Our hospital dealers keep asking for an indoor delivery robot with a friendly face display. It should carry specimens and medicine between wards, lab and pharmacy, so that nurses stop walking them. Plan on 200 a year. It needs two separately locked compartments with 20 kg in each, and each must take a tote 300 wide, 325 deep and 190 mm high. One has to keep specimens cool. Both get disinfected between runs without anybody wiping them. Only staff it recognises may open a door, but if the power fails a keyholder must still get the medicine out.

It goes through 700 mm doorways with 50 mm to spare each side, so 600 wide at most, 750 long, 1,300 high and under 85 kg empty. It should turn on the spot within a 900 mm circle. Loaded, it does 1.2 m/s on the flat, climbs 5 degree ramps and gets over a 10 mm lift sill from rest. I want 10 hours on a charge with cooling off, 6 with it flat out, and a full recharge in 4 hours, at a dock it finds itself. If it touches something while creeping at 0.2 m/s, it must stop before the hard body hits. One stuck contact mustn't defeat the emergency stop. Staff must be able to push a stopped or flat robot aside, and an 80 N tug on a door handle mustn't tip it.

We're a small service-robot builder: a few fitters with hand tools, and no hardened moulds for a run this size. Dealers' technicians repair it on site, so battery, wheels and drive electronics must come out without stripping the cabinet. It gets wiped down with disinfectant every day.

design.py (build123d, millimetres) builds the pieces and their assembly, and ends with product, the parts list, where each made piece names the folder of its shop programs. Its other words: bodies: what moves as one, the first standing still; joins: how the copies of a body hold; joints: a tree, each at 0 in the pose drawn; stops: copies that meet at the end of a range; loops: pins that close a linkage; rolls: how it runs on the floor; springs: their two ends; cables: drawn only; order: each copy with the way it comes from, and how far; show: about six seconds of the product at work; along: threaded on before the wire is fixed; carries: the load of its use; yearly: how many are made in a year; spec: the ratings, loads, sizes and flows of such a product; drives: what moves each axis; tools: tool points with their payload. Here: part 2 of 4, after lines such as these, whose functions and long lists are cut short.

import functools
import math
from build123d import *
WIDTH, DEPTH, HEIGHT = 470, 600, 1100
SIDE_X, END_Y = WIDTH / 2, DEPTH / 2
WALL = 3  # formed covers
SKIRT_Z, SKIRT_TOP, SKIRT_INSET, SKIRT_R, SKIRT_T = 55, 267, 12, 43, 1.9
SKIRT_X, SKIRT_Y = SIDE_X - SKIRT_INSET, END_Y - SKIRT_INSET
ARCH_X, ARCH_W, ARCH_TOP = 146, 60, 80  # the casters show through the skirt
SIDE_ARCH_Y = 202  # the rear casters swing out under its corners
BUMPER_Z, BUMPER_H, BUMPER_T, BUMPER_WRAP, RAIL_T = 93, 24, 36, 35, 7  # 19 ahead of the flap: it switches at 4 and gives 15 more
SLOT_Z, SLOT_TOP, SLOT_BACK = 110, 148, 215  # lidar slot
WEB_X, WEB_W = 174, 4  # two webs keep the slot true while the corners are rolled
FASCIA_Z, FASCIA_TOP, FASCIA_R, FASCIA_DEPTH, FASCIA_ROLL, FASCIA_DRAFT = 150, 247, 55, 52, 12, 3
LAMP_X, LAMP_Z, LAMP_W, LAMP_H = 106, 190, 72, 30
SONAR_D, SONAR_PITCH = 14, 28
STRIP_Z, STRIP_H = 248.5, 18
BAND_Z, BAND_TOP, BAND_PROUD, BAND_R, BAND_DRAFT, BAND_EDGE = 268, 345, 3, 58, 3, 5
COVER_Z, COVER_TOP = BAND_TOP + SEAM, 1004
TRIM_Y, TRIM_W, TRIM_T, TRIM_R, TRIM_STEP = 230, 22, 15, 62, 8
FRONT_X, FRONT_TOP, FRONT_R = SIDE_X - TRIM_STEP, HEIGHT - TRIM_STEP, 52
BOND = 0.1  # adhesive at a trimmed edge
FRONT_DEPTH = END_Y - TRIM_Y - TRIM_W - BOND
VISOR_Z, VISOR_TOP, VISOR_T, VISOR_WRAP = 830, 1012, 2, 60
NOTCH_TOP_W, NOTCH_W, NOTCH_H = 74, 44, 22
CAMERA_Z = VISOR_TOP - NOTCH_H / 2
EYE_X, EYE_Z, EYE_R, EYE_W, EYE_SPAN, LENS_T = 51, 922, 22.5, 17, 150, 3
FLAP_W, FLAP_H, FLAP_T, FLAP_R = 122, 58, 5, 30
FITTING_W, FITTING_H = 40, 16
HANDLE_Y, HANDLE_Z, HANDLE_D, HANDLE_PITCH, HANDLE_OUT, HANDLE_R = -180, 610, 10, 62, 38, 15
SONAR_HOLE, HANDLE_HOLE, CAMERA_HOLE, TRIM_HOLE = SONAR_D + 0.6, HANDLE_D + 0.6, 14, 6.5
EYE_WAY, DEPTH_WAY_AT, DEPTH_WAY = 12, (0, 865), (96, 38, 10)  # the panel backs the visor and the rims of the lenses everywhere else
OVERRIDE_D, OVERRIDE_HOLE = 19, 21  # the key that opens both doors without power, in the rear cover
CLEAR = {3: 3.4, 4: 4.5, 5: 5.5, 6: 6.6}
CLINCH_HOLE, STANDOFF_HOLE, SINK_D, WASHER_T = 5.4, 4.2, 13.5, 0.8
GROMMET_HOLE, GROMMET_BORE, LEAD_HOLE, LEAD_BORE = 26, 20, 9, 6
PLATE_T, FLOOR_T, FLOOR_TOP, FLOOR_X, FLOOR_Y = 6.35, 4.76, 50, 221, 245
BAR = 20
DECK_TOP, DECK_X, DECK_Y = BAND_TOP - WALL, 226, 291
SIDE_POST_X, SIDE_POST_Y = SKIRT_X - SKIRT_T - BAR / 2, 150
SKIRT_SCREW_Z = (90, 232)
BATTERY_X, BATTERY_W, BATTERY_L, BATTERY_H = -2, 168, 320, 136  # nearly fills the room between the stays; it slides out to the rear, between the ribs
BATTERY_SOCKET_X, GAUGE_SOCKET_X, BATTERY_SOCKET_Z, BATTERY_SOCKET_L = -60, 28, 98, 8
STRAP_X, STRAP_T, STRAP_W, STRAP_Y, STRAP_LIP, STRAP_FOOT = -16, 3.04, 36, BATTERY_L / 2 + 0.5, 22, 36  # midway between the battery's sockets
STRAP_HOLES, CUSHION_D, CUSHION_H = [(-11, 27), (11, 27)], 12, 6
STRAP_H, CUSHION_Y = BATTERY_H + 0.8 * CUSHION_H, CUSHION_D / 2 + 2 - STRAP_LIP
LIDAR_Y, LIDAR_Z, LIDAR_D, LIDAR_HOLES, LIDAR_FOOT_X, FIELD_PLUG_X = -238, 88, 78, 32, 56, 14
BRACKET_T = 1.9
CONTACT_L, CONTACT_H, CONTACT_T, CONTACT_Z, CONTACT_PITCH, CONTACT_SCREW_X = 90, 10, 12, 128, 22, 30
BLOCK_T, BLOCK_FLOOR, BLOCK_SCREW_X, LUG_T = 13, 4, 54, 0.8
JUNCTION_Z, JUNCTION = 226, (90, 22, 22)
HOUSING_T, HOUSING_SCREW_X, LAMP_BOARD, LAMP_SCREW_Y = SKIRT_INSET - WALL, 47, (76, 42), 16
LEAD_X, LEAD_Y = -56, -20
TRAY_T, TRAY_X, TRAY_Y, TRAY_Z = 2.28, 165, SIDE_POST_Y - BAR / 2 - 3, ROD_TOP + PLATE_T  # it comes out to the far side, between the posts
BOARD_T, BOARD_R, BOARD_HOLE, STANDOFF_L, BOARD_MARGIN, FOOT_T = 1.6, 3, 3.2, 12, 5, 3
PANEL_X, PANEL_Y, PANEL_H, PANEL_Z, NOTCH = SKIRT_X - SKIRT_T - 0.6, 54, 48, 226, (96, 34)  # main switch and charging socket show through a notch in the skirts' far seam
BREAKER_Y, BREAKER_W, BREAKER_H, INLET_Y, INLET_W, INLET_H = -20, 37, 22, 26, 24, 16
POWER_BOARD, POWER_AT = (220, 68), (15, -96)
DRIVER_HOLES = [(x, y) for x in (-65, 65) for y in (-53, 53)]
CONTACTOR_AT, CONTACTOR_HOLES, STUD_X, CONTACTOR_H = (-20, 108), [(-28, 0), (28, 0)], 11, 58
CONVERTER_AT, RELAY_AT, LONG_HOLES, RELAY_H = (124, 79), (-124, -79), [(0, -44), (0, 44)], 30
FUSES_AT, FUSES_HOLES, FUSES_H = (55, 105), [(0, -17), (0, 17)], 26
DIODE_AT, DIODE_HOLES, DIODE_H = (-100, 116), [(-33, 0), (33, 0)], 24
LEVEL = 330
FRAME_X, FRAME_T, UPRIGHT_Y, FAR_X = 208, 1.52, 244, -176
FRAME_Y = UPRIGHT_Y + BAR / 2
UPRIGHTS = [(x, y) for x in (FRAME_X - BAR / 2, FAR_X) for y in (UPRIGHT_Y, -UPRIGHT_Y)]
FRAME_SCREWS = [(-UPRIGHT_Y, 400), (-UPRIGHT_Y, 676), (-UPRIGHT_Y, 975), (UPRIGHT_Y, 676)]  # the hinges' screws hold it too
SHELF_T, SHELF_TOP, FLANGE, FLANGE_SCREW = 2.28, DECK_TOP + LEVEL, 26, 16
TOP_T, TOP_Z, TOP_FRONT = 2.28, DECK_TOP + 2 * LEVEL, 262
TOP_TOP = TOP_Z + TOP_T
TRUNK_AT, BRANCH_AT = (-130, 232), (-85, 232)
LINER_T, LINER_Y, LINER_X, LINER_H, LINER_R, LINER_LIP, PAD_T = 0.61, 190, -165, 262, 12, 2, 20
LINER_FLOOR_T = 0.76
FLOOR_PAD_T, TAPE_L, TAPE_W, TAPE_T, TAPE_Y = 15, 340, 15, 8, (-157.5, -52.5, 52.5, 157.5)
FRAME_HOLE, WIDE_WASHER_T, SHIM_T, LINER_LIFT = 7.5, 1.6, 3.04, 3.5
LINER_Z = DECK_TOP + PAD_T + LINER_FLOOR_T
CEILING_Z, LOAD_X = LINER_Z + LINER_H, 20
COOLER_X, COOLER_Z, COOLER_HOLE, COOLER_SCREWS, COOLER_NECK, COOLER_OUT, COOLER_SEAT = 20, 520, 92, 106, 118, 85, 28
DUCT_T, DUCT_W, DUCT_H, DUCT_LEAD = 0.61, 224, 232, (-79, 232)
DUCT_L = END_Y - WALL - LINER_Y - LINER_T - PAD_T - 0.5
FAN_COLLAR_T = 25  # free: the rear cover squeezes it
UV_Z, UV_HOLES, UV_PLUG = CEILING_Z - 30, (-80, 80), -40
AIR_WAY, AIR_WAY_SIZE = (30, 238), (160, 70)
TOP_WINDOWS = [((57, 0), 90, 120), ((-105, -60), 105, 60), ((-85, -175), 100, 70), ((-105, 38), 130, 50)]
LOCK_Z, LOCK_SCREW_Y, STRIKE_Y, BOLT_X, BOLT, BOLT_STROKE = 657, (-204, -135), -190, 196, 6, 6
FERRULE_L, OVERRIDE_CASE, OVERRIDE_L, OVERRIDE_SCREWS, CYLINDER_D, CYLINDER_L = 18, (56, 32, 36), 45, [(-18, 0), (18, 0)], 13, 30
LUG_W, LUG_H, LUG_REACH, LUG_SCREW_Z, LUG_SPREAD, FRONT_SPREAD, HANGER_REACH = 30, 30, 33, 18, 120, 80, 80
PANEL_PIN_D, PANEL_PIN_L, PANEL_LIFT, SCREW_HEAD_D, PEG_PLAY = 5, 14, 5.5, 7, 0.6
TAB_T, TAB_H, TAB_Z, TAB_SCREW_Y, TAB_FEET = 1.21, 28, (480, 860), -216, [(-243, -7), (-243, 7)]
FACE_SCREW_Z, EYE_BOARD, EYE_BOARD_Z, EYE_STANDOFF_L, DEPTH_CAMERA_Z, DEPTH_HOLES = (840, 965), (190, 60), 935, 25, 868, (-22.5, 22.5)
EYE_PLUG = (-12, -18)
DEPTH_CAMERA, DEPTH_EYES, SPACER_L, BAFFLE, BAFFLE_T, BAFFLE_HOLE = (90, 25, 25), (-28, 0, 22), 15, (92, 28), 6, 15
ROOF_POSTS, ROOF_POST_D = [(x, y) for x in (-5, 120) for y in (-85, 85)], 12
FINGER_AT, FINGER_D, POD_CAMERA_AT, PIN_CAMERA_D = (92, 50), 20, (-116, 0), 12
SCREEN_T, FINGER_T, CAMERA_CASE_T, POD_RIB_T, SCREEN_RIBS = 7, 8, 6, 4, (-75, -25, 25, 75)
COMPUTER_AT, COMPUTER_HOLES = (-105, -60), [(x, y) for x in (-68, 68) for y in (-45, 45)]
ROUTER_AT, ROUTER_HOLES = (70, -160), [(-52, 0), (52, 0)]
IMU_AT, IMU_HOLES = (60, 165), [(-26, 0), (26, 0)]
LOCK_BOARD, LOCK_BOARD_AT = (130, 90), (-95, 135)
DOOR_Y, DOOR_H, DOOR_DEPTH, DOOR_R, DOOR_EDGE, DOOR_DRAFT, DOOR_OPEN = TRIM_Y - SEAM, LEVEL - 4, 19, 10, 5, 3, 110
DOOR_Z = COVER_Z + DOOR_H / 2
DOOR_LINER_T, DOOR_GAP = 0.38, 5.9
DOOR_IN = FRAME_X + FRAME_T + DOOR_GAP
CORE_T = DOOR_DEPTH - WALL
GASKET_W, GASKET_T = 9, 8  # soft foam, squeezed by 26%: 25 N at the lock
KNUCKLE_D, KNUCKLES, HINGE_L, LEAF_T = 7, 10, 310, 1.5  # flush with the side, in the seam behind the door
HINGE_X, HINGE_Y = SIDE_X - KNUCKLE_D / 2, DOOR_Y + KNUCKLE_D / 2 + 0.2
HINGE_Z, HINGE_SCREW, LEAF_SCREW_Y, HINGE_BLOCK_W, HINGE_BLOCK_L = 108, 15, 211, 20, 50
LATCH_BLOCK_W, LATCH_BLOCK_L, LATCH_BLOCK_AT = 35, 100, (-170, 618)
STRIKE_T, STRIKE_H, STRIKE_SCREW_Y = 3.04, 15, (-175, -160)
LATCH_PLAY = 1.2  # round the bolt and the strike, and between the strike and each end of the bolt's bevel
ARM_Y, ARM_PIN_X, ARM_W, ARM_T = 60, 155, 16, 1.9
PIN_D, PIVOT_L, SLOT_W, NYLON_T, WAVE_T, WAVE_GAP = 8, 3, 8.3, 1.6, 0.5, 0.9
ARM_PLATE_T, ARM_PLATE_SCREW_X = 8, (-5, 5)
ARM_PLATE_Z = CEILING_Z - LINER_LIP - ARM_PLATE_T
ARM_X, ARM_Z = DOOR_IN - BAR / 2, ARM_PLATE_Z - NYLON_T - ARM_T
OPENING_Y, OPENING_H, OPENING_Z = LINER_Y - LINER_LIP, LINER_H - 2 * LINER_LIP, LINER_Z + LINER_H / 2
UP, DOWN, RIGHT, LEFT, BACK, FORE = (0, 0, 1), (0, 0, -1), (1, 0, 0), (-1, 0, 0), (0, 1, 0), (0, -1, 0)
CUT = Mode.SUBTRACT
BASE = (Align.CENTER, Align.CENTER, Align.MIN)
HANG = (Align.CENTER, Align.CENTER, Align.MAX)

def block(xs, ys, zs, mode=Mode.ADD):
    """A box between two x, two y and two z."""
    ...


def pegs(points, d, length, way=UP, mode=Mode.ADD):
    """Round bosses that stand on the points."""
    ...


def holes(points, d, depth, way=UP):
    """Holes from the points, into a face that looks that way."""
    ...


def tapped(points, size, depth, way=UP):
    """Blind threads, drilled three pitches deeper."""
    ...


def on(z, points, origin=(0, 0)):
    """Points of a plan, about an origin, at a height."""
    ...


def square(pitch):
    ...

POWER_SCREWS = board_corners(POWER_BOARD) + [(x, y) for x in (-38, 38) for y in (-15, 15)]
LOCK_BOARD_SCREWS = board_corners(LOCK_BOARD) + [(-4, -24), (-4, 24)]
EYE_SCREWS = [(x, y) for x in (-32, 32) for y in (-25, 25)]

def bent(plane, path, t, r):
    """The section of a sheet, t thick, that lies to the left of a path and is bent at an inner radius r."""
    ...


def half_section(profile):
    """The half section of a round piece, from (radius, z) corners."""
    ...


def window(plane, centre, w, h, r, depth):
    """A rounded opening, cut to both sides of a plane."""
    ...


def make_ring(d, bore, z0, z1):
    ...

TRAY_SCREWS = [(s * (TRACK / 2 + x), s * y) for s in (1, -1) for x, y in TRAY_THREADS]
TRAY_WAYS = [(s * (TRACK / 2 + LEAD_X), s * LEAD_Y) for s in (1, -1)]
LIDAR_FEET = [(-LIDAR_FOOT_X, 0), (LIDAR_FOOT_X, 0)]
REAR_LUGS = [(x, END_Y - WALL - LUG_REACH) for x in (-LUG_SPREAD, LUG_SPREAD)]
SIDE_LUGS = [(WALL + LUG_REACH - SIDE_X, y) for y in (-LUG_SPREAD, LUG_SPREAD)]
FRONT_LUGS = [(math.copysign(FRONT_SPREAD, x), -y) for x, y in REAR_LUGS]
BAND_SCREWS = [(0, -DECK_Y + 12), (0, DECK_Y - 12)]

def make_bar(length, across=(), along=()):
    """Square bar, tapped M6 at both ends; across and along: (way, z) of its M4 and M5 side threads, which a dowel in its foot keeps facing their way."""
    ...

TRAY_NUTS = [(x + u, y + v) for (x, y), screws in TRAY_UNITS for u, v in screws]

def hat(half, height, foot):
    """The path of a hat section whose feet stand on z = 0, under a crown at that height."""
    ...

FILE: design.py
def make_battery():
    """Its poles lie sunk in a keyed socket; the small socket carries the gauge's bus and the reserve."""
    with BuildPart() as battery:
        Box(BATTERY_W, BATTERY_L, BATTERY_H, align=BASE)
        fillet(battery.edges().filter_by(Axis.Z), 8)
        chamfer(battery.edges().group_by(Axis.Z)[0], 5)
        for x, w, h in ((BATTERY_SOCKET_X, 30, 18), (GAUGE_SOCKET_X, 16, 12)):
            with Locations((x, (BATTERY_L + BATTERY_SOCKET_L) / 2, BATTERY_SOCKET_Z)):
                Box(w, BATTERY_SOCKET_L, h)
    return battery.part


def make_battery_strap():
    """Stands at one end of the battery and hooks over it."""
    with BuildPart() as strap:
        extrude(bent(Plane.YZ, [(-STRAP_LIP, STRAP_H), (0, STRAP_H), (0, 0), (STRAP_FOOT, 0)], STRAP_T, STRAP_T), amount=STRAP_W / 2, both=True)
        holes(on(STRAP_T, STRAP_HOLES), CLEAR[4], STRAP_T)
    return strap.part


def make_lidar_bracket():
    top = LIDAR_Z - FLOOR_TOP
    with BuildPart() as bracket:
        extrude(bent(Plane.XZ, hat(LIDAR_D / 2 + 1, top - BRACKET_T, LIDAR_FOOT_X + 9), BRACKET_T, 2), amount=26, both=True)
        holes(on(BRACKET_T, LIDAR_FEET), CLEAR[4], BRACKET_T)
        holes(on(top, square(LIDAR_HOLES)), CLEAR[4], BRACKET_T)
    return bracket.part


def make_lidar():
    r = LIDAR_D / 2
    with BuildPart() as lidar:
        revolve(half_section([(0, 0), (r, 0), (r, 23), (r - 2, 24), (r - 2, 58), (r, 59), (r, 66), (r - 4, 70), (0, 70)]), Axis.Z)
        pegs([(0, r - 4, 12)], 12, 12, BACK)
        pegs([(FIELD_PLUG_X, r - 8, 12)], 8, 12, BACK)  # output of its near field
        holes(on(0, square(LIDAR_HOLES)), 4, 9, DOWN)
    return lidar.part


def make_tray():
    with BuildPart() as tray:
        extrude(bent(Plane.YZ, [(-TRAY_Y, 18), (-TRAY_Y, 0), (TRAY_Y, 0), (TRAY_Y, 18)], TRAY_T, 2.5), amount=TRAY_X, both=True)
        extrude(bent(Plane.XZ, [(-PANEL_X, PANEL_H), (-PANEL_X, 0), (0, 0)], TRAY_T, 2.5), amount=PANEL_Y, both=True)
        for y, w, h in ((BREAKER_Y, BREAKER_W, BREAKER_H), (INLET_Y, INLET_W, INLET_H)):
            window(Plane.YZ.offset(-PANEL_X), (y, PANEL_Z - TRAY_Z), w, h, 0.5, TRAY_T)
        window(Plane.XY, (0, 0), 110, 70, 12, TRAY_T)  # air to the underside of the driver
        holes(on(TRAY_T, TRAY_SCREWS), CLEAR[6], TRAY_T)
        holes(on(TRAY_T, TRAY_NUTS), CLINCH_HOLE, TRAY_T)
        holes(on(TRAY_T, POWER_SCREWS, POWER_AT), STANDOFF_HOLE, TRAY_T)
        holes(on(TRAY_T, TRAY_WAYS), GROMMET_HOLE, TRAY_T)
    return tray.part


def footed_case(size, foot, screws, fins=0):
    """A unit's case on a foot plate with its screw holes, and cooling grooves in its top."""
    Box(*foot, FOOT_T, align=BASE)
    Box(*size, align=BASE)
    holes(on(FOOT_T, screws), CLEAR[4], FOOT_T)
    if fins:
        with Locations((0, 0, size[2])), GridLocations(8, 0, fins, 1):
            Box(4, size[1], 6, align=HANG, mode=CUT)


def make_driver():
    with BuildPart() as driver:
        footed_case((150, 94, 34), (150, 118), DRIVER_HOLES, 15)
        block((-18, 18), (47, 58), (6, 22))  # supply terminals
        block((-8, 8), (-56, -47), (6, 22))  # sockets for bus, logic supply, limit and torque-off inputs, and encoder outputs
        for s in (1, -1):
            block((s * 75, s * 84), (s * (LEAD_Y - 12), s * (LEAD_Y + 12)), (14, 28))  # motor and encoder sockets
    return driver.part


def make_contactor():
    with BuildPart() as contactor:
        footed_case((42, 44, CONTACTOR_H - 8), (68, 44), CONTACTOR_HOLES)
        pegs([(-STUD_X, 0, CONTACTOR_H - 8), (STUD_X, 0, CONTACTOR_H - 8)], 10, 8)
        block((-STUD_X - 5, STUD_X + 5), (-14, -4), (CONTACTOR_H - 8, CONTACTOR_H - 1))  # precharge resistor, across the studs
        block((-6, 6), (-30, -22), (8, 22))  # socket for coil and mirror contact
    return contactor.part


def make_safety_relay():
    with BuildPart() as relay:
        footed_case((44, 76, RELAY_H - 4), (20, 100), LONG_HOLES)
        for s in (1, -1):
            block((-18, 18), (s * 18, s * 30), (RELAY_H - 4, RELAY_H))  # sockets
    return relay.part


def make_charge_diode():
    with BuildPart() as diode:
        footed_case((56, 30, DIODE_H), (76, 20), DIODE_HOLES)
        block((-5, 5), (-19, -15), (8, 16))  # socket of its sense contact
    return diode.part


def make_converter():
    with BuildPart() as converter:
        footed_case((74, 74, 32), (30, 100), LONG_HOLES, 5)
        block((-18, 18), (22, 34), (26, 36))  # input
        block((-34, -22), (-34, -20), (32, 36))  # output
    return converter.part


def make_fuse_block():
    with BuildPart() as fuses:
        footed_case((44, 24, FUSES_H), (20, 44), FUSES_HOLES)
    return fuses.part


def make_board(size, screws):
    with BuildPart() as board:
        with BuildSketch():
            RectangleRounded(*size, BOARD_R)
        extrude(amount=BOARD_T)
        holes(on(BOARD_T, screws), BOARD_HOLE, BOARD_T)
    return board.part


def make_power_board():
    return make_board(POWER_BOARD, POWER_SCREWS)


def make_lock_board():
    return make_board(LOCK_BOARD, LOCK_BOARD_SCREWS)


def make_eye_board():
    return make_board(EYE_BOARD, EYE_SCREWS)


LAMP_SCREWS = [(0, -LAMP_SCREW_Y), (0, LAMP_SCREW_Y)]


def make_lamp_board():
    return make_board(LAMP_BOARD, LAMP_SCREWS)


# ================================================================ skirts, fascias and lights: drawn for the front, z from the floor
SONARS = [(-SONAR_PITCH / 2, LAMP_Z), (SONAR_PITCH / 2, LAMP_Z)]
HOUSING_SCREWS = [(x + u, LAMP_Z) for x in (-LAMP_X, LAMP_X) for u in (-HOUSING_SCREW_X, HOUSING_SCREW_X)]
STRIP_PLUG = (-28, STRIP_Z + STRIP_H / 2 - 1)
BUMPER_PLUG, BUMPER_SCREWS = (55, BUMPER_Z), [(x, BUMPER_Z) for x in (-165, -85, 85, 165)]


def facing(y, points):
    """Points of a front view, at a depth."""
    return [(x, y, z) for x, z in points]


def make_skirt(front):
    face = Plane.XZ.offset(SKIRT_Y)
    path = [(-SKIRT_X, -1), (-SKIRT_X, -SKIRT_Y), (SKIRT_X, -SKIRT_Y), (SKIRT_X, -1)]
    with BuildPart() as skirt:
        extrude(bent(Plane.XY.offset(SKIRT_Z), path, SKIRT_T, SKIRT_R - SKIRT_T), amount=SKIRT_TOP - SKIRT_Z, dir=UP)
        for s in (1, -1):
            window(face, (s * ARCH_X, SKIRT_Z), ARCH_W, 2 * (ARCH_TOP - SKIRT_Z), 12, SKIRT_T)
            window(face, (s * LAMP_X, LAMP_Z), LAMP_BOARD[0] + 2, LAMP_BOARD[1] + 2, 3, SKIRT_T)
            holes([(s * SKIRT_X, -SIDE_POST_Y, z) for z in SKIRT_SCREW_Z], CLEAR[4], SKIRT_T, (s, 0, 0))
        holes(facing(-SKIRT_Y, HOUSING_SCREWS + BUMPER_SCREWS), CLEAR[4], SKIRT_T, FORE)
        holes(facing(-SKIRT_Y, SONARS), SONAR_D + 1, SKIRT_T, FORE)
        holes(facing(-SKIRT_Y, [STRIP_PLUG, BUMPER_PLUG]), LEAD_HOLE, SKIRT_T, FORE)
        window(Plane.YZ.offset(-SKIRT_X if front else SKIRT_X), (0, PANEL_Z), *NOTCH, 4, SKIRT_T)
        if front:
            window(Plane.YZ, (-SKIRT_Y, (SLOT_Z + SLOT_TOP) / 2), 2 * (SKIRT_Y - SLOT_BACK), SLOT_TOP - SLOT_Z, 10, SIDE_X)
            for x in (-WEB_X, WEB_X):
                block((x - WEB_W / 2, x + WEB_W / 2), (-SKIRT_Y, SKIRT_T - SKIRT_Y), (SLOT_Z, SLOT_TOP))
        else:
            for s in (1, -1):
                window(Plane.YZ.offset(s * SKIRT_X), (-SIDE_ARCH_Y, SKIRT_Z), ARCH_W, 2 * (ARCH_TOP - SKIRT_Z), 12, SKIRT_T)
                block((s * ARCH_X, s * SKIRT_X), (-SKIRT_Y, -SIDE_ARCH_Y), (SKIRT_Z, ARCH_TOP), CUT)
            window(face, (0, CONTACT_Z), 2 * CONTACT_SCREW_X + 24, CONTACT_PITCH + 14, 4, SKIRT_T)
            holes(facing(-SKIRT_Y, [(-BLOCK_SCREW_X, CONTACT_Z), (BLOCK_SCREW_X, CONTACT_Z)]), CLEAR[4], SKIRT_T, FORE)
    return skirt.part


def make_front_skirt():
    return make_skirt(True)


def make_rear_skirt():
    return make_skirt(False)


def make_light_strip():
    path = [(-SIDE_X, -1), (-SIDE_X, -END_Y), (SIDE_X, -END_Y), (SIDE_X, -1)]
    with BuildPart() as strip:
        extrude(bent(Plane.XY.offset(STRIP_Z), path, SKIRT_INSET, SKIRT_R), amount=STRIP_H, dir=UP)
        pegs(facing(-SKIRT_Y, [STRIP_PLUG]), 8, 8, BACK)
    return strip.part


def fascia_form(inset):
    """The fascia's outside, or its inside, before trimming: its face lies on y = 0."""
    with BuildPart() as form:
        with BuildSketch(Plane.XY.offset(FASCIA_Z - 20)):
            with Locations((0, FASCIA_R + 10)):
                RectangleRounded(WIDTH - 2 * inset, 2 * (FASCIA_R + 10 - inset), FASCIA_R - inset)
        extrude(amount=FASCIA_TOP - FASCIA_Z + 50)
        split(bisect_by=Plane.XY.rotated((FASCIA_DRAFT, 0, 0)).offset(FASCIA_TOP + 12), keep=Keep.BOTTOM)
        split(bisect_by=Plane.XY.rotated((-FASCIA_DRAFT, 0, 0)).offset(FASCIA_Z - 4 + inset), keep=Keep.TOP)
        fillet(form.faces().sort_by(Axis.Z)[0].edges(), FASCIA_ROLL - inset)
    return form.part


def make_fascia():
    with BuildPart() as fascia:
        add(fascia_form(0))
        add(fascia_form(WALL), mode=CUT)
        block((-WIDTH, WIDTH), (-1, FASCIA_DEPTH), (FASCIA_Z, FASCIA_TOP), Mode.INTERSECT)
        for x in (-LAMP_X, LAMP_X):
            window(Plane.XZ, (x, LAMP_Z), LAMP_W, LAMP_H, LAMP_H / 2, WALL + 1)
        holes(facing(0, SONARS), SONAR_HOLE, WALL, FORE)
    return fascia.part


def make_lamp_housing():
    """Bonded behind the fascia: it carries lens and board, and takes the skirt's screws."""
    with BuildPart() as housing:
        with BuildSketch():
            RectangleRounded(2 * HOUSING_SCREW_X + 16, LAMP_BOARD[1] + 8, 6)
            SlotOverall(LAMP_W - 6, LAMP_H - 7, mode=CUT)
        extrude(amount=HOUSING_T)
        holes(on(0, [(-HOUSING_SCREW_X, 0), (HOUSING_SCREW_X, 0)]), 5, HOUSING_T, DOWN)
        holes(on(0, LAMP_SCREWS), 2.3, HOUSING_T, DOWN)
    return housing.part


def make_lamp_lens():
    with BuildPart() as lens:
        with BuildSketch():
            SlotOverall(LAMP_W - 0.6, LAMP_H - 0.6)
        extrude(amount=LENS_T)
    return lens.part


def make_sonar():
    with BuildPart() as sonar:
        Box(SONAR_PITCH + 24, 24, 12, align=HANG)
        pegs(on(0, [(-SONAR_PITCH / 2, 0), (SONAR_PITCH / 2, 0)]), SONAR_D, SKIRT_INSET + SKIRT_T)
        block((-6, 6), (-3, 3), (-17, -12))
    return sonar.part


def bumper_length(section):
    """A section in the middle plane, run across the skirt and into its corners, to its full width."""
    flat = SKIRT_X - SKIRT_R
    extrude(section, amount=flat, both=True)
    for s in (1, -1):
        revolve(section.moved(Pos(s * flat, 0, 0)), Axis((s * flat, SKIRT_R - SKIRT_Y, 0), (0, 0, s)), BUMPER_WRAP)


def make_bumper_rail():
    with BuildPart() as rail:
        with BuildSketch(Plane.YZ) as section:
            with Locations((-SKIRT_Y - RAIL_T / 2, BUMPER_Z)):
                Rectangle(RAIL_T, BUMPER_H)
        bumper_length(section.sketch)
        holes(facing(-SKIRT_Y, BUMPER_SCREWS), 4, RAIL_T, BACK)
        pegs(facing(-SKIRT_Y, [BUMPER_PLUG]), 8, 8, BACK)
    return rail.part


def make_bumper():
    """Hollow rubber with the two contact chains in its nose, drawn solid"""
    with BuildPart() as bumper:
        with BuildSketch(Plane.YZ) as section:
            with Locations((-SKIRT_Y - (RAIL_T + BUMPER_T) / 2, BUMPER_Z)):
                Rectangle(BUMPER_T - RAIL_T, BUMPER_H)
            fillet(section.vertices().group_by(Axis.X)[0], 10)
        bumper_length(section.sketch)
    return bumper.part


def make_junction():
    """All of a skirt's leads end here, so that the skirt is unplugged at one place."""
    with BuildPart() as junction:
        Box(*JUNCTION, align=HANG)
        chamfer(junction.edges().filter_by(Axis.Z), 2)
    return junction.part


TERMINALS = [(0, -CONTACT_PITCH / 2), (0, CONTACT_PITCH / 2)]  # the leads are clamped on the copper itself
CONTACT_SCREWS = [(x, y) for _, y in TERMINALS for x in (-CONTACT_SCREW_X, CONTACT_SCREW_X)]


def make_contact_block():
    with BuildPart() as insulator:
        with BuildSketch():
            RectangleRounded(2 * BLOCK_SCREW_X + 16, CONTACT_PITCH + 20, 8)
        extrude(amount=BLOCK_T)
        chamfer(insulator.edges().group_by(Axis.Z)[-1], 1.5)
        with Locations((0, 0, BLOCK_FLOOR)), GridLocations(0, CONTACT_PITCH, 1, 2):
            Box(CONTACT_L + 0.8, CONTACT_H + 0.8, BLOCK_T, align=BASE, mode=CUT)
        holes(on(0, CONTACT_SCREWS), CLEAR[4], BLOCK_FLOOR, DOWN)
        for centre in TERMINALS:
            window(Plane.XY, centre, 26, CONTACT_H + 0.8, 2, BLOCK_FLOOR)
        holes(on(0, [(-BLOCK_SCREW_X, 0), (BLOCK_SCREW_X, 0)]), 5, 8, DOWN)
    return insulator.part


def make_charge_strip():
    with BuildPart() as strip:
        Box(CONTACT_L, CONTACT_H, CONTACT_T, align=BASE)
        tapped([(x, 0, 0) for x in (-CONTACT_SCREW_X, 0, CONTACT_SCREW_X)], 4, 7.5, DOWN)
    return strip.part


def snap_in(w, h, depth):
    """Bezel, body and spring catches of a unit that snaps into an opening of the tray's panel."""
    Box(w + 5, h + 4, 2, align=BASE)
    Box(w - 0.8, h - 0.8, depth, align=HANG)
    block((-w / 2 - 0.6, w / 2 + 0.6), (-3, 3), (-TRAY_T - 3, -TRAY_T - 0.1))


def make_breaker():
    with BuildPart() as breaker:
        snap_in(BREAKER_W, BREAKER_H, 30)
        Box(BREAKER_W - 10, BREAKER_H - 6, 6, align=BASE)
        pegs([(-10, 0, -30), (10, 0, -30)], 7, 6, DOWN)
    return breaker.part


def make_charge_socket():
    with BuildPart() as socket:
        snap_in(INLET_W, INLET_H, 24)
        window(Plane.XY, (0, 0), INLET_W - 8, INLET_H - 8, 2, 8)
    return socket.part


# ================================================================ cabinet frame and liners
HINGE_HOLES = [z + s * HINGE_SCREW for z in (-HINGE_Z, HINGE_Z) for s in (-1, 1)]
HINGE_SCREW_Z = [DOOR_Z + level + z for level in (0, LEVEL) for z in HINGE_HOLES]
ARM_PLATE_SCREWS = [(ARM_PIN_X + x, ARM_PLATE_Z + ARM_PLATE_T / 2) for x in ARM_PLATE_SCREW_X]
SHELF_SCREW_Z, SHELF_NUT_Z = SHELF_TOP + FLANGE_SCREW, SHELF_TOP - FLANGE_SCREW
TAB_SCREWS = [(TAB_SCREW_Y, z) for z in TAB_Z]
COVER_SCREW_Z = (BAND_TOP + LUG_SCREW_Z, TOP_TOP - FLANGE_SCREW)
HANGERS = [(x, WALL + HANGER_REACH - END_Y) for x in (-LUG_SPREAD - 30, LUG_SPREAD + 30)]
TOP_UNITS = on(0, COMPUTER_HOLES, COMPUTER_AT) + on(0, ROUTER_HOLES, ROUTER_AT) + on(0, IMU_HOLES, IMU_AT)
TOP_NUTS = [p[:2] for p in TOP_UNITS] + HANGERS
COOLER_HOLES = [(COOLER_X + u, COOLER_Z + v) for u, v in square(COOLER_SCREWS)]


def make_upright(door_side, end):
    """end: the way its outer face looks, FORE or BACK."""
    small = [(RIGHT, z) for y, z in FRAME_SCREWS if door_side and y * end[1] > 0]
    small += [(RIGHT, z) for z in HINGE_SCREW_Z if door_side and end == BACK]
    small += [(FORE, z) for z in FACE_SCREW_Z if end == FORE]
    return make_bar(2 * LEVEL, [(way, z - DECK_TOP) for way, z in small], [(end, SHELF_SCREW_Z - DECK_TOP)])


def make_hinge_upright():
    return make_upright(True, BACK)


def make_lock_upright():
    return make_upright(True, FORE)


def make_rear_upright():
    return make_upright(False, BACK)


def make_front_upright():
    return make_upright(False, FORE)


def make_shelf():
    """Its end flanges reach past it as ears, onto the uprights. They stand up, so that the lower lock slides out to the front."""
    far, near, edge = FAR_X + BAR / 2 + 1, FRAME_X - BAR - 1, FRAME_Y + SHELF_T
    with BuildPart() as shelf:
        extrude(bent(Plane.YZ.offset(far), [(FRAME_Y, FLANGE), (FRAME_Y, 0), (-FRAME_Y, 0), (-FRAME_Y, FLANGE)], SHELF_T, 2.5), amount=near - far, dir=RIGHT)
        extrude(bent(Plane.XZ, [(FRAME_X - 1, 0), (WALL - SIDE_X, 0), (WALL - SIDE_X, -FLANGE)], SHELF_T, 2.5), amount=TRIM_Y - 10, both=True)
        for s in (1, -1):
            block((FAR_X - BAR / 2, FRAME_X - 1), (s * FRAME_Y, s * edge), (5, FLANGE))
        for x, y in UPRIGHTS:
            holes([(x, math.copysign(edge, y), FLANGE_SCREW)], CLEAR[5], SHELF_T, (0, math.copysign(1, y), 0))
        holes([(x, edge, FLANGE_SCREW) for x, _ in OVERRIDE_SCREWS], CLEAR[4], SHELF_T, BACK)
        holes([(WALL - SIDE_X, y, -FLANGE_SCREW) for _, y in SIDE_LUGS], CLINCH_HOLE, SHELF_T, LEFT)
        holes(on(0, [TRUNK_AT, BRANCH_AT]), GROMMET_HOLE, SHELF_T)
        with BuildSketch():
            with Locations((LOAD_X, 0)), GridLocations(105, 105, 3, 3):
                RectangleRounded(76, 76, 12)
            with Locations((LOAD_X + 105 / 2, 0)), GridLocations(105, 400, 2, 2):
                RectangleRounded(76, 56, 12)
        extrude(amount=-SHELF_T, mode=CUT)
    return shelf.part


def make_top_plate():
    """Its near edge stops short of the door frame, and is turned up to bear the roof when that is leant on."""
    near, far = FRAME_X - 1, FAR_X - BAR
    with BuildPart() as plate:
        with BuildSketch():
            with Locations(((near + far) / 2, 0)):
                RectangleRounded(near - far, 2 * TOP_FRONT, 4)
        extrude(amount=-TOP_T)
        block((near - 8, near), (-TRIM_Y - 2, TRIM_Y + 2), (-TOP_T, 0), CUT)
        extrude(bent(Plane.XZ, [(near - TOP_T, FLANGE), (near - TOP_T, 0), (0, 0)], TOP_T, 2.5), amount=TRIM_Y - 1, both=True)
        extrude(bent(Plane.YZ, [(END_Y - WALL, -FLANGE), (END_Y - WALL, 0), (0, 0)], TOP_T, 2.5), amount=LUG_SPREAD + 25, both=True)
        extrude(bent(Plane.XZ, [(0, 0), (WALL - SIDE_X, 0), (WALL - SIDE_X, -FLANGE)], TOP_T, 2.5), amount=TRIM_Y - 10, both=True)
        holes(on(0, UPRIGHTS), CLEAR[6], TOP_T)
        holes(on(0, ROOF_POSTS), CLEAR[4], TOP_T)
        for centre, w, h in [(AIR_WAY, *AIR_WAY_SIZE), *TOP_WINDOWS]:
            window(Plane.XY, centre, w, h, 12, TOP_T)
        holes(on(0, TOP_NUTS), CLINCH_HOLE, TOP_T)
        holes(on(0, LOCK_BOARD_SCREWS, LOCK_BOARD_AT), STANDOFF_HOLE, TOP_T)
        holes(on(0, [TRUNK_AT, BRANCH_AT]), GROMMET_HOLE, TOP_T)
        holes([(x, END_Y - WALL, -FLANGE_SCREW) for x, _ in REAR_LUGS], CLINCH_HOLE, TOP_T, BACK)
        holes([(WALL - SIDE_X, y, -FLANGE_SCREW) for _, y in SIDE_LUGS], CLINCH_HOLE, TOP_T, LEFT)
    return plate.part

def make_door_frame():
    """Drawn in the plane of the doors, z from the floor."""
    with BuildPart() as frame:
        with BuildSketch(Plane.YZ):
            with Locations((0, (COVER_Z + TOP_Z - 1.5) / 2)):
                RectangleRounded(2 * FRAME_Y + 4, TOP_Z - COVER_Z + 0.5, 3)
            for level in (0, LEVEL):
                with Locations((0, OPENING_Z + level)):
                    RectangleRounded(2 * OPENING_Y, OPENING_H, 8, mode=CUT)
                with Locations((STRIKE_Y + 16, LOCK_Z + level)):
                    RectangleRounded(44, STRIKE_H + 2 * LATCH_PLAY, 1, mode=CUT)
        extrude(amount=FRAME_T)
        holes(sideways(FRAME_T, FRAME_SCREWS + [(UPRIGHT_Y, z) for z in HINGE_SCREW_Z]), FRAME_HOLE, FRAME_T, RIGHT)
        holes([(FRAME_T, y, LOCK_Z + level) for y in LOCK_SCREW_Y for level in (0, LEVEL)], CLEAR[4], FRAME_T, RIGHT)
        holes(sideways(FRAME_T, TAB_SCREWS), CLINCH_HOLE, FRAME_T, RIGHT)
    return frame.part


def make_liner(cooled):
    path = [(FRAME_X, -LINER_Y), (LINER_X, -LINER_Y), (LINER_X, LINER_Y), (FRAME_X, LINER_Y)]
    with BuildPart() as liner:
        extrude(bent(Plane.XY, path, LINER_T, LINER_R), amount=LINER_H, dir=UP)
        for way in (FORE, BACK):
            holes([(x, -way[1] * LINER_Y, z - LINER_Z) for x, z in ARM_PLATE_SCREWS], CLEAR[4], LINER_T, way)
        holes([(LINER_X, y, UV_Z - LINER_Z) for y in UV_HOLES], CLEAR[4], LINER_T, RIGHT)
        holes([(LINER_X, -UV_PLUG, UV_Z - LINER_Z)], LEAD_HOLE, LINER_T, RIGHT)
        if cooled:
            window(Plane.XZ.offset(-LINER_Y), (COOLER_X, COOLER_Z - LINER_Z), COOLER_HOLE, COOLER_HOLE, 3, 1)
            holes([(x, LINER_Y, z - LINER_Z) for x, z in COOLER_HOLES], CLEAR[4], LINER_T, FORE)
    return liner.part


def make_cold_liner():
    return make_liner(True)


def make_warm_liner():
    return make_liner(False)


def make_liner_end(thickness):
    """A liner's floor or ceiling, or the pad on it."""
    with BuildPart() as end:
        block((LINER_X - LINER_LIP, FRAME_X), (-LINER_Y - LINER_LIP, LINER_Y + LINER_LIP), (0, thickness))
        fillet(end.edges().filter_by(Axis.Z).group_by(Axis.X)[0], LINER_R + LINER_LIP)
    return end.part


def make_liner_floor():
    return make_liner_end(LINER_FLOOR_T)


def make_liner_ceiling():
    return make_liner_end(LINER_T)


def make_floor_pad():
    return make_liner_end(FLOOR_PAD_T)


def make_tape():
    """Drawn free: the floor pad squeezes it to 5."""
    with BuildPart() as tape:
        Box(TAPE_L, TAPE_W, TAPE_T, align=BASE)
    return tape.part


def make_lid_pad():
    return make_liner_end(PAD_T)


def make_wall_pad(cooled):
    """Notched for the screws of the door stay's plate."""
    with BuildPart() as pad:
        block((0, FRAME_X - LINER_X - 2), (2, LINER_H - 2), (0, PAD_T))
        window(Plane.XY, (ARM_PIN_X - LINER_X, LINER_H), BAR + 4, 2 * (CEILING_Z - ARM_PLATE_Z) + 4, 2, PAD_T)
        if cooled:
            window(Plane.XY, (COOLER_X - LINER_X, COOLER_Z - LINER_Z), COOLER_NECK + 1, COOLER_NECK + 1, 1, PAD_T)
    return pad.part


def make_side_pad():
    return make_wall_pad(False)


def make_cooler_pad():
    return make_wall_pad(True)


def make_back_pad():
    half = LINER_Y + PAD_T
    with BuildPart() as pad:
        block((0, 2 * half), (2, LINER_H - 2), (0, PAD_T))
        holes([(half + x, UV_Z - LINER_Z, PAD_T) for x in (*UV_HOLES, UV_PLUG)], 16, PAD_T)
    return pad.part


def make_cooler():
    """Cold sink and fan below z = 0; neck, hot sink and fan above."""
    with BuildPart() as cooler:
        Box(COOLER_HOLE - 4, COOLER_HOLE - 4, 40, align=HANG)
        holes([(0, 0, -40)], 76, 3, DOWN)
        Box(COOLER_NECK, COOLER_NECK, PAD_T + 1, align=BASE)
        block((-62, 62), (-88, 88), (PAD_T + 1, 60))
        with Locations((0, 0, 60)), GridLocations(9, 0, 13, 1):
            Box(6, 176, 30, align=HANG, mode=CUT)
        block((-46, 46), (-46, 46), (60, COOLER_OUT))
        holes([(0, 0, COOLER_OUT)], 86, COOLER_OUT - 60)
        pegs([(0, 0, 60)], 34, 23)
        block((62, 70), (-8, 8), (34, 48))  # socket
        holes(on(COOLER_OUT, square(COOLER_SCREWS)), 9, COOLER_OUT - COOLER_SEAT)
        holes(on(COOLER_SEAT, square(COOLER_SCREWS)), CLEAR[4], COOLER_SEAT)
    return cooler.part


def make_cooler_frame():
    """Sealed to the inside of the liner; the cooler's screws come to it from outside."""
    with BuildPart() as frame:
        with BuildSketch():
            RectangleRounded(COOLER_NECK + 2, COOLER_NECK + 2, 7)
            RectangleRounded(COOLER_HOLE, COOLER_HOLE, 3, mode=CUT)
        extrude(amount=PLATE_T)
        holes(on(PLATE_T, square(COOLER_SCREWS)), 4, PLATE_T)
    return frame.part


DUCT_GROMMET = (COOLER_X - DUCT_LEAD[0], DUCT_H / 2, DUCT_LEAD[1] - LINER_Y - LINER_T - PAD_T)


def make_cooler_duct():
    """Shuts the hot sink off from the cabinet, so that its air can leave only by the rear vents. Its corners and rim are sealed with tape"""
    with BuildPart() as duct:
        for plane, half, other in ((Plane.XZ, DUCT_W / 2, DUCT_H / 2), (Plane.YZ, DUCT_H / 2, DUCT_W / 2)):
            extrude(bent(plane, [(-half, DUCT_L), (-half, 0), (half, 0), (half, DUCT_L)], DUCT_T, 1), amount=other - 3, both=True)
        window(Plane.XY, (0, 0), COOLER_NECK + 1, COOLER_NECK + 1, 1, DUCT_T)
        holes([DUCT_GROMMET], LEAD_HOLE, DUCT_T, BACK)
    return duct.part


def make_fan_collar():
    """Closes the way from the fan to the vents, so that it draws outside air and not its own exhaust."""
    return make_ring(COOLER_NECK, 86, 0, FAN_COLLAR_T)


def make_uv_lamp():
    with BuildPart() as lamp:
        Box(200, 26, 15, align=HANG)
        chamfer(lamp.edges().filter_by(Axis.X).group_by(Axis.Z)[0], 4)
        pegs([(UV_PLUG, 0, 0)], 8, 8)
        holes([(x, 0, 0) for x in UV_HOLES], 4, 9)
    return lamp.part


# ================================================================ doors: x from the skin, z from the door's middle
def door_form(inset):
    with BuildPart() as form:
        with BuildSketch(Plane.YZ.offset(-DOOR_DEPTH)):
            RectangleRounded(2 * (DOOR_Y - inset), DOOR_H - 2 * inset, DOOR_R - inset)
        extrude(amount=DOOR_DEPTH - inset, taper=DOOR_DRAFT)
        fillet(form.edges().group_by(Axis.X)[-1], DOOR_EDGE - inset)
    return form.part


HANDLE_FEET = [(HANDLE_Y, HANDLE_Z - DOOR_Z + s * HANDLE_PITCH / 2) for s in (-1, 1)]
LEAF_SCREWS = [(LEAF_SCREW_Y, z) for z in HINGE_HOLES]
ARM_BLOCK_AT = (ARM_Y, ARM_Z - BAR / 2 - DOOR_Z)
ARM_SCREWS = [(ARM_Y + s * HINGE_SCREW, ARM_BLOCK_AT[1]) for s in (-1, 1)]
STRIKE_SCREWS = [(y, LOCK_Z - DOOR_Z) for y in STRIKE_SCREW_Y]
LATCH_AT = (LATCH_BLOCK_AT[0], LATCH_BLOCK_AT[1] - DOOR_Z)


def sideways(x, points, origin=(0, 0)):
    """Points of a side view, about an origin, at some x."""
    return [(x, y - origin[0], z - origin[1]) for y, z in points]


def make_door_skin():
    with BuildPart() as skin:
        add(door_form(0))
        add(door_form(WALL), mode=CUT)
        split(bisect_by=Plane.YZ.offset(BOND - DOOR_DEPTH), keep=Keep.TOP)
        holes(sideways(0, HANDLE_FEET), HANDLE_HOLE, WALL, RIGHT)
    return skin.part


def make_door_core():
    with BuildPart() as core:
        with BuildSketch(Plane.YZ):
            RectangleRounded(2 * DOOR_Y - 13, DOOR_H - 13, 8)
            with Locations(*[(LEAF_SCREW_Y + 5, z) for z in (-HINGE_Z, HINGE_Z)]):
                Rectangle(HINGE_BLOCK_W + 12, HINGE_BLOCK_L + 2, mode=CUT)
            with Locations(ARM_BLOCK_AT):
                Rectangle(HINGE_BLOCK_L + 2, HINGE_BLOCK_W + 2, mode=CUT)
            with Locations((LATCH_AT[0], LATCH_AT[1] + 5)):
                Rectangle(LATCH_BLOCK_W + 2, LATCH_BLOCK_L + 12, mode=CUT)
        extrude(amount=CORE_T)
    return core.part


def make_door_liner():
    with BuildPart() as liner:
        with BuildSketch(Plane.YZ):
            RectangleRounded(2 * DOOR_Y - 1, DOOR_H - 1, DOOR_R)
        extrude(amount=DOOR_LINER_T)
        holes(sideways(0, LEAF_SCREWS + STRIKE_SCREWS + ARM_SCREWS), CLEAR[4], DOOR_LINER_T, LEFT)
        holes(sideways(0, HANDLE_FEET), CLEAR[5], DOOR_LINER_T, LEFT)
    return liner.part


def make_hinge_block():
    with BuildPart() as insert:
        block((0, CORE_T), (-HINGE_BLOCK_W / 2, HINGE_BLOCK_W / 2), (-HINGE_BLOCK_L / 2, HINGE_BLOCK_L / 2))
        tapped([(0, 0, -HINGE_SCREW), (0, 0, HINGE_SCREW)], 4, 11, LEFT)
    return insert.part


def make_latch_block():
    with BuildPart() as insert:
        block((0, CORE_T), (-LATCH_BLOCK_W / 2, LATCH_BLOCK_W / 2), (-LATCH_BLOCK_L / 2, LATCH_BLOCK_L / 2))
        tapped(sideways(0, STRIKE_SCREWS, LATCH_AT), 4, 10, LEFT)
        holes(sideways(0, HANDLE_FEET, LATCH_AT), CLEAR[5], CORE_T, LEFT)
    return insert.part


GASKET_INSIDE = (2 * OPENING_Y + 2, OPENING_H + 2, 9)
GASKET_OUTSIDE = (GASKET_INSIDE[0] + 2 * GASKET_W, GASKET_INSIDE[1] + 2 * GASKET_W, GASKET_INSIDE[2] + GASKET_W)


def make_gasket():
    with BuildPart() as gasket:
        with BuildSketch(Plane.YZ):
            RectangleRounded(*GASKET_OUTSIDE)
            RectangleRounded(*GASKET_INSIDE, mode=CUT)
        extrude(amount=-GASKET_T)
    return gasket.part


HANDLE_REACH = WALL + HANDLE_OUT - HANDLE_D / 2


def make_handle():
    half = HANDLE_PITCH / 2
    with BuildPart() as handle:
        with BuildLine(Plane.XZ) as bow:
            FilletPolyline((0, -half), (HANDLE_REACH, -half), (HANDLE_REACH, half), (0, half), radius=HANDLE_R)
        with BuildSketch(Plane.YZ):
            with Locations((0, -half)):
                Circle(HANDLE_D / 2)
        sweep(path=bow.line)
        tapped([(0, 0, -half), (0, 0, half)], 5, 12, LEFT)
    return handle.part


def make_strike():
    """x from the door's liner, y from the tongue."""
    eye = BOLT_X - DOOR_IN
    with BuildPart() as strike:
        extrude(bent(Plane.XY, [(eye - 8, 0), (0, 0), (0, STRIKE_SCREW_Y[1] - STRIKE_Y + 6)], STRIKE_T, STRIKE_T), amount=STRIKE_H / 2, both=True)
        window(Plane.XZ, (eye + LATCH_PLAY - 0.2, 0), BOLT + 2 * LATCH_PLAY, BOLT + 2 * LATCH_PLAY, 0.4, STRIKE_T + 1)
        holes([(0, y - STRIKE_Y, 0) for y in STRIKE_SCREW_Y], CLEAR[4], STRIKE_T, RIGHT)
    return strike.part


def hinge_half(side, inner, screw_y):
    """A cranked leaf about the pin, with every second knuckle. side: -1 on the door, 1 on the frame; inner: the x of the face that is screwed down."""
    length, leg = HINGE_L / KNUCKLES, (side * 0.2, side * (0.2 + LEAF_T))
    block((inner + min(0, side * LEAF_T), -KNUCKLE_D / 2 - 0.2), leg, (-HINGE_L / 2, HINGE_L / 2))
    block((inner, inner + side * LEAF_T), (leg[0], screw_y + side * 7), (-HINGE_L / 2, HINGE_L / 2))
    for k in range(side > 0, KNUCKLES, 2):
        z = k * length - HINGE_L / 2 + 0.05
        block((-KNUCKLE_D, 0), leg, (z, z + length - 0.1))
        pegs([(0, 0, z)], KNUCKLE_D, length - 0.1)
    holes([(inner, screw_y, z) for z in HINGE_HOLES], CLEAR[4], LEAF_T, (-side, 0, 0))


def make_hinge_leaf():
    with BuildPart() as leaf:
        hinge_half(-1, DOOR_IN - HINGE_X, LEAF_SCREW_Y - HINGE_Y)
        holes([(0, 0, HINGE_L / 2)], 3.6, HINGE_L)
    return leaf.part


def make_hinge_foot():
    with BuildPart() as foot:
        hinge_half(1, FRAME_X + FRAME_T - HINGE_X, UPRIGHT_Y - HINGE_Y)
        pegs([(0, 0, -HINGE_L / 2)], 3.5, HINGE_L - 0.05)
    return foot.part


ARM_SHUT = ARM_X - ARM_PIN_X  # from the stay's pivot to the pin in the ceiling
ARM_OPEN = (Vector(ARM_X - HINGE_X, ARM_Y - HINGE_Y).rotate(Axis.Z, DOOR_OPEN) - Vector(ARM_PIN_X - HINGE_X, ARM_Y - HINGE_Y)).length


def make_door_stay():
    """About its pivot on the door. The far end of its slot stops the door."""
    first, last = ARM_SHUT - 6, ARM_OPEN - (SLOT_W - PIN_D) / 2
    with BuildPart() as stay:
        with BuildSketch():
            with Locations((-(last + 3) / 2, 0)):
                SlotCenterToCenter(last + 3, ARM_W)
            with Locations((-(first + last) / 2, 0)):
                SlotCenterToCenter(last - first, SLOT_W, mode=CUT)
        extrude(amount=ARM_T)
        holes([(0, 0, ARM_T)], SLOT_W, ARM_T)
    return stay.part


def make_door_stay_plate():
    """A bar under the ceiling, from its shim to the rear wall: it goes in with the stay on it, and is screwed from outside."""
    ends = (SHIM_T - LINER_Y, LINER_Y)
    with BuildPart() as plate:
        block((-BAR / 2, BAR / 2), ends, (0, ARM_PLATE_T))
        holes([(0, ARM_Y, ARM_PLATE_T)], 6, ARM_PLATE_T)
        for y, way in zip(ends, (FORE, BACK)):
            tapped([(x, y, ARM_PLATE_T / 2) for x in ARM_PLATE_SCREW_X], 4, 14, way)
    return plate.part


def make_stay_shim():
    """Cut from sheets of 0.9 to 4.8, and chosen to fill the gap."""
    with BuildPart() as shim:
        with BuildSketch():
            RectangleRounded(BAR + 6, ARM_PLATE_T + 3, 2)
        extrude(amount=SHIM_T)
        holes([(x, 0, SHIM_T) for x in ARM_PLATE_SCREW_X], CLEAR[4], SHIM_T)
    return shim.part


def make_door_stay_block():
    with BuildPart() as lug:
        Box(BAR, HINGE_BLOCK_L, BAR, align=HANG)
        tapped([(0, 0, 0)], 6, 9)
        holes([(-BAR / 2, s * HINGE_SCREW, -BAR / 2) for s in (-1, 1)], CLEAR[4], BAR, LEFT)
    return lug.part


LOCK_FACE, LOCK_END = FRAME_X - BOLT_X, LOCK_SCREW_Y[1] - STRIKE_Y + 7


def make_lock():
    """About the bolt's line, y from the strike. A ferrule shrouds the bolt's tail, and the sheath of the release cable is crimped into it."""
    slide, mouth = BOLT / 2 + 0.05, STRIKE_H / 2 + LATCH_PLAY
    with BuildPart() as lock:
        block((-16, LOCK_FACE), (LOCK_SCREW_Y[0] - STRIKE_Y - 6, LOCK_END), (-mouth - 1.5, mouth + 1.5))
        block((-11, LOCK_FACE), (-7.5, STRIKE_T + LATCH_PLAY), (-mouth, mouth), CUT)
        block((-slide, slide), (0, 26 + BOLT_STROKE), (-slide, slide), CUT)
        block((-slide - 2, slide + 2), (22, 26 + BOLT_STROKE), (-slide, slide), CUT)
        pegs([(0, LOCK_END, 0)], 9, FERRULE_L, BACK)
        holes([(0, LOCK_END + FERRULE_L, 0)], 3.1, LOCK_END + FERRULE_L - 26, BACK)
        block((-22, -16), (30, 44), (-4, 4))  # socket
        holes([(LOCK_FACE, y - STRIKE_Y, 0) for y in LOCK_SCREW_Y], 4, 9, RIGHT)
    return lock.part


def make_lock_bolt():
    """The closing strike meets its 45 degree bevel; its tail takes the core of the release cable."""
    with BuildPart() as bolt:
        with BuildSketch():
            Polygon((-BOLT / 2, -LATCH_PLAY), (0.5 - BOLT / 2, -LATCH_PLAY), (BOLT / 2, STRIKE_T + LATCH_PLAY), (BOLT / 2, 26), (-BOLT / 2, 26), align=None)
            with Locations((0, 24)):
                Rectangle(BOLT + 4, 4)
        extrude(amount=BOLT / 2, both=True)
        pegs([(0, 26, 0)], 3, LOCK_END - 20, BACK)
    return bolt.part


def make_override_case():
    """The key winds in both release cables, and opens a contact in the door loop."""
    with BuildPart() as case:
        Box(*OVERRIDE_CASE, align=BASE)
        chamfer(case.edges().filter_by(Axis.Z), 2)
        Cylinder(OVERRIDE_D / 2, OVERRIDE_L, align=BASE)
        holes([(0, 0, OVERRIDE_L)], CYLINDER_D + 0.1, CYLINDER_L)
        holes(on(0, OVERRIDE_SCREWS), 4, 9, DOWN)
    return case.part


def make_override_cylinder():
    with BuildPart() as cylinder:
        pegs([(0, 0, OVERRIDE_L)], CYLINDER_D, CYLINDER_L, DOWN)
        block((-1, 1), (-4, 4), (OVERRIDE_L - 20, OVERRIDE_L), CUT)
    return cylinder.part


# ================================================================ covers
def band_form(inset):
    with BuildPart() as form:
        with BuildSketch():
            RectangleRounded(WIDTH + 2 * (BAND_PROUD - inset), DEPTH + 2 * (BAND_PROUD - inset), BAND_R - inset)
        extrude(amount=BAND_TOP - BAND_Z - inset, taper=BAND_DRAFT)
        fillet(form.edges().group_by(Axis.Z)[-1], BAND_EDGE - inset)
    return form.part


BAND_WAY, BAND_WAY_SIZE = ((FRAME_X + FAR_X - BAR / 2) / 2, 0), (FRAME_X - FAR_X + BAR / 2 + 4, 2 * FRAME_Y + 4, 4)


def make_waist_band():
    top = BAND_TOP - BAND_Z
    with BuildPart() as band:
        add(band_form(0))
        add(band_form(WALL), mode=CUT)
        window(Plane.XY.offset(top), BAND_WAY, *BAND_WAY_SIZE, WALL + 1)
        holes(on(top, REAR_LUGS + SIDE_LUGS + FRONT_LUGS + BAND_SCREWS), CLEAR[5], WALL)
    return band.part


EYE_CENTRES = [(-EYE_X, EYE_Z), (EYE_X, EYE_Z)]
TRIM_SCREWS = [(y, z + dz) for z in TAB_Z for y, dz in TAB_FEET]
TRIM_PILOTS, PILOT_D, PILOT_DEPTH = [(SIDE_X - TRIM_T, y + TRIM_Y + TRIM_W / 2, z) for y, z in TRIM_SCREWS], 2.3, 10


def front_form(inset):
    """The front panel before trimming: its face lies on y = 0, z from the floor."""
    bottom = COVER_Z - 2 * FRONT_R
    with BuildPart() as form:
        with BuildSketch(Plane.XZ.offset(-inset)):
            with Locations((0, (FRONT_TOP + bottom) / 2)):
                RectangleRounded(2 * (FRONT_X - inset), FRONT_TOP - bottom - 2 * inset, TRIM_R - TRIM_STEP - inset)
        extrude(amount=-2 * FRONT_R)
        fillet(form.edges().group_by(Axis.Y)[0], FRONT_R - inset)
    return form.part


def make_front_panel():
    with BuildPart() as panel:
        add(front_form(0))
        add(front_form(WALL), mode=CUT)
        block((-WIDTH, WIDTH), (-1, FRONT_DEPTH), (COVER_Z, HEIGHT), Mode.INTERSECT)
        window(Plane.XZ, DEPTH_WAY_AT, *DEPTH_WAY, WALL + 1)
        with BuildSketch(Plane.XZ):
            with Locations(*EYE_CENTRES):
                add(eye(EYE_WAY))
        extrude(amount=WALL + 1, both=True, mode=CUT)
        holes([(0, 0, CAMERA_Z)], CAMERA_HOLE, WALL, FORE)
    return panel.part


def make_trim():
    path = [(SIDE_X, COVER_Z), (SIDE_X, HEIGHT), (-SIDE_X, HEIGHT), (-SIDE_X, COVER_Z)]
    with BuildPart() as trim:
        extrude(bent(Plane.XZ, path, TRIM_T, TRIM_R - TRIM_T), amount=TRIM_W / 2, both=True)
        holes([(0, 0, HEIGHT)], TRIM_HOLE, TRIM_T)
        holes(TRIM_PILOTS, PILOT_D, PILOT_DEPTH, LEFT)
    return trim.part


def make_trim_tab():
    """Reaches from inside the trim to the door frame, where a shut door covers its screw."""
    frame, trim, step = FRAME_X + FRAME_T, SIDE_X - TRIM_T - TAB_T, -TRIM_Y - 2
    with BuildPart() as tab:
        extrude(bent(Plane.XY, [(frame, TAB_SCREW_Y + 9), (frame, step), (trim, step), (trim, 1 - TRIM_Y - TRIM_W)], TAB_T, 1.6), amount=TAB_H / 2, both=True)
        holes([(frame, TAB_SCREW_Y, 0)], CLEAR[5], TAB_T, LEFT)
        holes(sideways(trim, TAB_FEET), CLEAR[3], TAB_T, LEFT)
    return tab.part


def eye(width):
    with BuildSketch() as arch:
        with BuildLine(mode=Mode.PRIVATE) as middle:
            CenterArc((0, 0), EYE_R, 90 - EYE_SPAN / 2, EYE_SPAN)
        SlotArc(middle.wire(), width)
    return arch.sketch


def make_visor():
    """Smoked polycarbonate, clear to the depth camera's infrared, wrapped round the panel's corners."""
    flat, wrap = FRONT_X - FRONT_R, math.radians(VISOR_WRAP)
    corner, tail = flat + FRONT_R * math.tan(wrap / 2), FRONT_R * math.tan(wrap / 2) + 2
    end = (corner + tail * math.cos(wrap), tail * math.sin(wrap))
    with BuildPart() as visor:
        extrude(bent(Plane.XY.offset(VISOR_Z), [end, (corner, 0), (-corner, 0), (-end[0], end[1])], VISOR_T, FRONT_R), amount=VISOR_TOP - VISOR_Z, dir=UP)
        with BuildSketch(Plane.XZ):
            Polygon((-NOTCH_TOP_W / 2, VISOR_TOP), (-NOTCH_W / 2, VISOR_TOP - NOTCH_H), (NOTCH_W / 2, VISOR_TOP - NOTCH_H), (NOTCH_TOP_W / 2, VISOR_TOP), align=None)
            with Locations(*EYE_CENTRES):
                add(eye(EYE_W))
        extrude(amount=2 * VISOR_T, both=True, mode=CUT)
    return visor.part


def make_eye_lens():
    with BuildPart() as lens:
        extrude(eye(EYE_W - 0.4), amount=VISOR_T)
    return lens.part


def make_camera_bezel():
    with BuildPart() as bezel:
        with BuildSketch():
            RectangleRounded(NOTCH_W - 2, NOTCH_H - 1.5, 4)
        extrude(amount=5)
        chamfer(bezel.edges().group_by(Axis.Z)[-1], 1)
        holes([(0, 0, 5)], PIN_CAMERA_D + 0.6, 5)
    return bezel.part


def make_flap():
    """Marks the place of the card reader."""
    with BuildPart() as flap:
        with BuildSketch() as outline:
            Rectangle(FLAP_W, FLAP_H)
            fillet(outline.vertices().group_by(Axis.Y)[0], FLAP_R)
        extrude(amount=FLAP_T)
        fillet(flap.edges().group_by(Axis.Z)[-1].filter_by(lambda e: e.center().Y < FLAP_H / 2 - 1), 4)
    return flap.part


def make_roof_fitting():
    """Hood of the ceiling camera."""
    with BuildPart() as fitting:
        with BuildSketch():
            RectangleRounded(FITTING_W, TRIM_W, 7)
        extrude(amount=FITTING_H)
        fillet(fitting.edges().group_by(Axis.Z)[-1], 3)
        holes([(0, 0, FITTING_H)], PIN_CAMERA_D + 0.6, FITTING_H)
    return fitting.part


def make_pin_camera(length):
    with BuildPart() as camera:
        Cylinder(PIN_CAMERA_D / 2, length, align=BASE)
        holes([(0, 0, length)], 7, 1)
    return camera.part


def make_board_camera(barrel):
    """A lens barrel on a small cased board, with its socket behind."""
    with BuildPart() as camera:
        add(make_pin_camera(barrel))
        Box(18, 36, CAMERA_CASE_T, align=HANG)
        block((-3, 3), (-5, 5), (-9, -CAMERA_CASE_T))
    return camera.part


def make_card_reader():
    with BuildPart() as reader:
        Box(80, 46, 9, align=HANG)
        block((40, 45), (-5, 5), (-9, -3))
    return reader.part


def make_depth_camera():
    length, height, depth = DEPTH_CAMERA
    with BuildPart() as camera:
        with BuildSketch():
            SlotOverall(length, height)
        extrude(amount=depth)
        holes([(x, 0, depth) for x in DEPTH_EYES], 10, 1)
        block((length / 2 - 1, length / 2 + 5), (-3, 3), (8, 17))
        holes([(x, 0, 0) for x in DEPTH_HOLES], 3, 6, DOWN)
    return camera.part


def make_camera_baffle():
    """Drawn free: the visor squeezes it to 4, so that no light of the projector is mirrored into the imagers."""
    with BuildPart() as baffle:
        with BuildSketch():
            SlotOverall(*BAFFLE)
        extrude(amount=BAFFLE_T)
        holes([(x, 0, BAFFLE_T) for x in DEPTH_EYES], BAFFLE_HOLE, BAFFLE_T)
    return baffle.part


def make_face_plate():
    """Its back lies on y = 0, z from the floor."""
    left, right = FAR_X - BAR / 2, FRAME_X - 2
    with BuildPart() as plate:
        with BuildSketch(Plane.XZ):
            with Locations(((left + right) / 2, sum(FACE_SCREW_Z) / 2)):
                RectangleRounded(right - left, FACE_SCREW_Z[1] - FACE_SCREW_Z[0] + 24, 4)
                with GridLocations(230, 0, 2, 1):
                    RectangleRounded(110, 100, 12, mode=CUT)
            with Locations((0, EYE_BOARD_Z + EYE_PLUG[1])):
                RectangleRounded(48, 34, 6, mode=CUT)
        extrude(amount=BRACKET_T)
        holes(facing(0, [(x, z) for x, y in UPRIGHTS if y < 0 for z in FACE_SCREW_Z]), CLEAR[4], BRACKET_T, BACK)
        holes(facing(0, [(x, EYE_BOARD_Z + z) for x, z in EYE_SCREWS]), STANDOFF_HOLE, BRACKET_T, BACK)
        holes(facing(0, [(x, DEPTH_CAMERA_Z) for x in DEPTH_HOLES]), CLEAR[3], BRACKET_T, BACK)
    return plate.part


def make_lug(reach, peg=None):
    """Its upright leg lies on y = 0 against a cover, its foot reaches toward +y. It is screwed at both ends, or has a slot that drops over a peg of that diameter."""
    with BuildPart() as lug:
        extrude(bent(Plane.YZ, [(0, LUG_H), (0, 0), (reach + 7.5, 0)], BRACKET_T, 2), amount=LUG_W / 2, both=True)
        if peg:
            window(Plane.XY, (0, reach), peg + 5, peg + PEG_PLAY, (peg + PEG_PLAY) / 2, BRACKET_T)
        else:
            holes([(0, reach, 0)], CLEAR[4], BRACKET_T, DOWN)
            holes([(0, 0, LUG_SCREW_Z)], CLINCH_HOLE, BRACKET_T, FORE)
    return lug.part
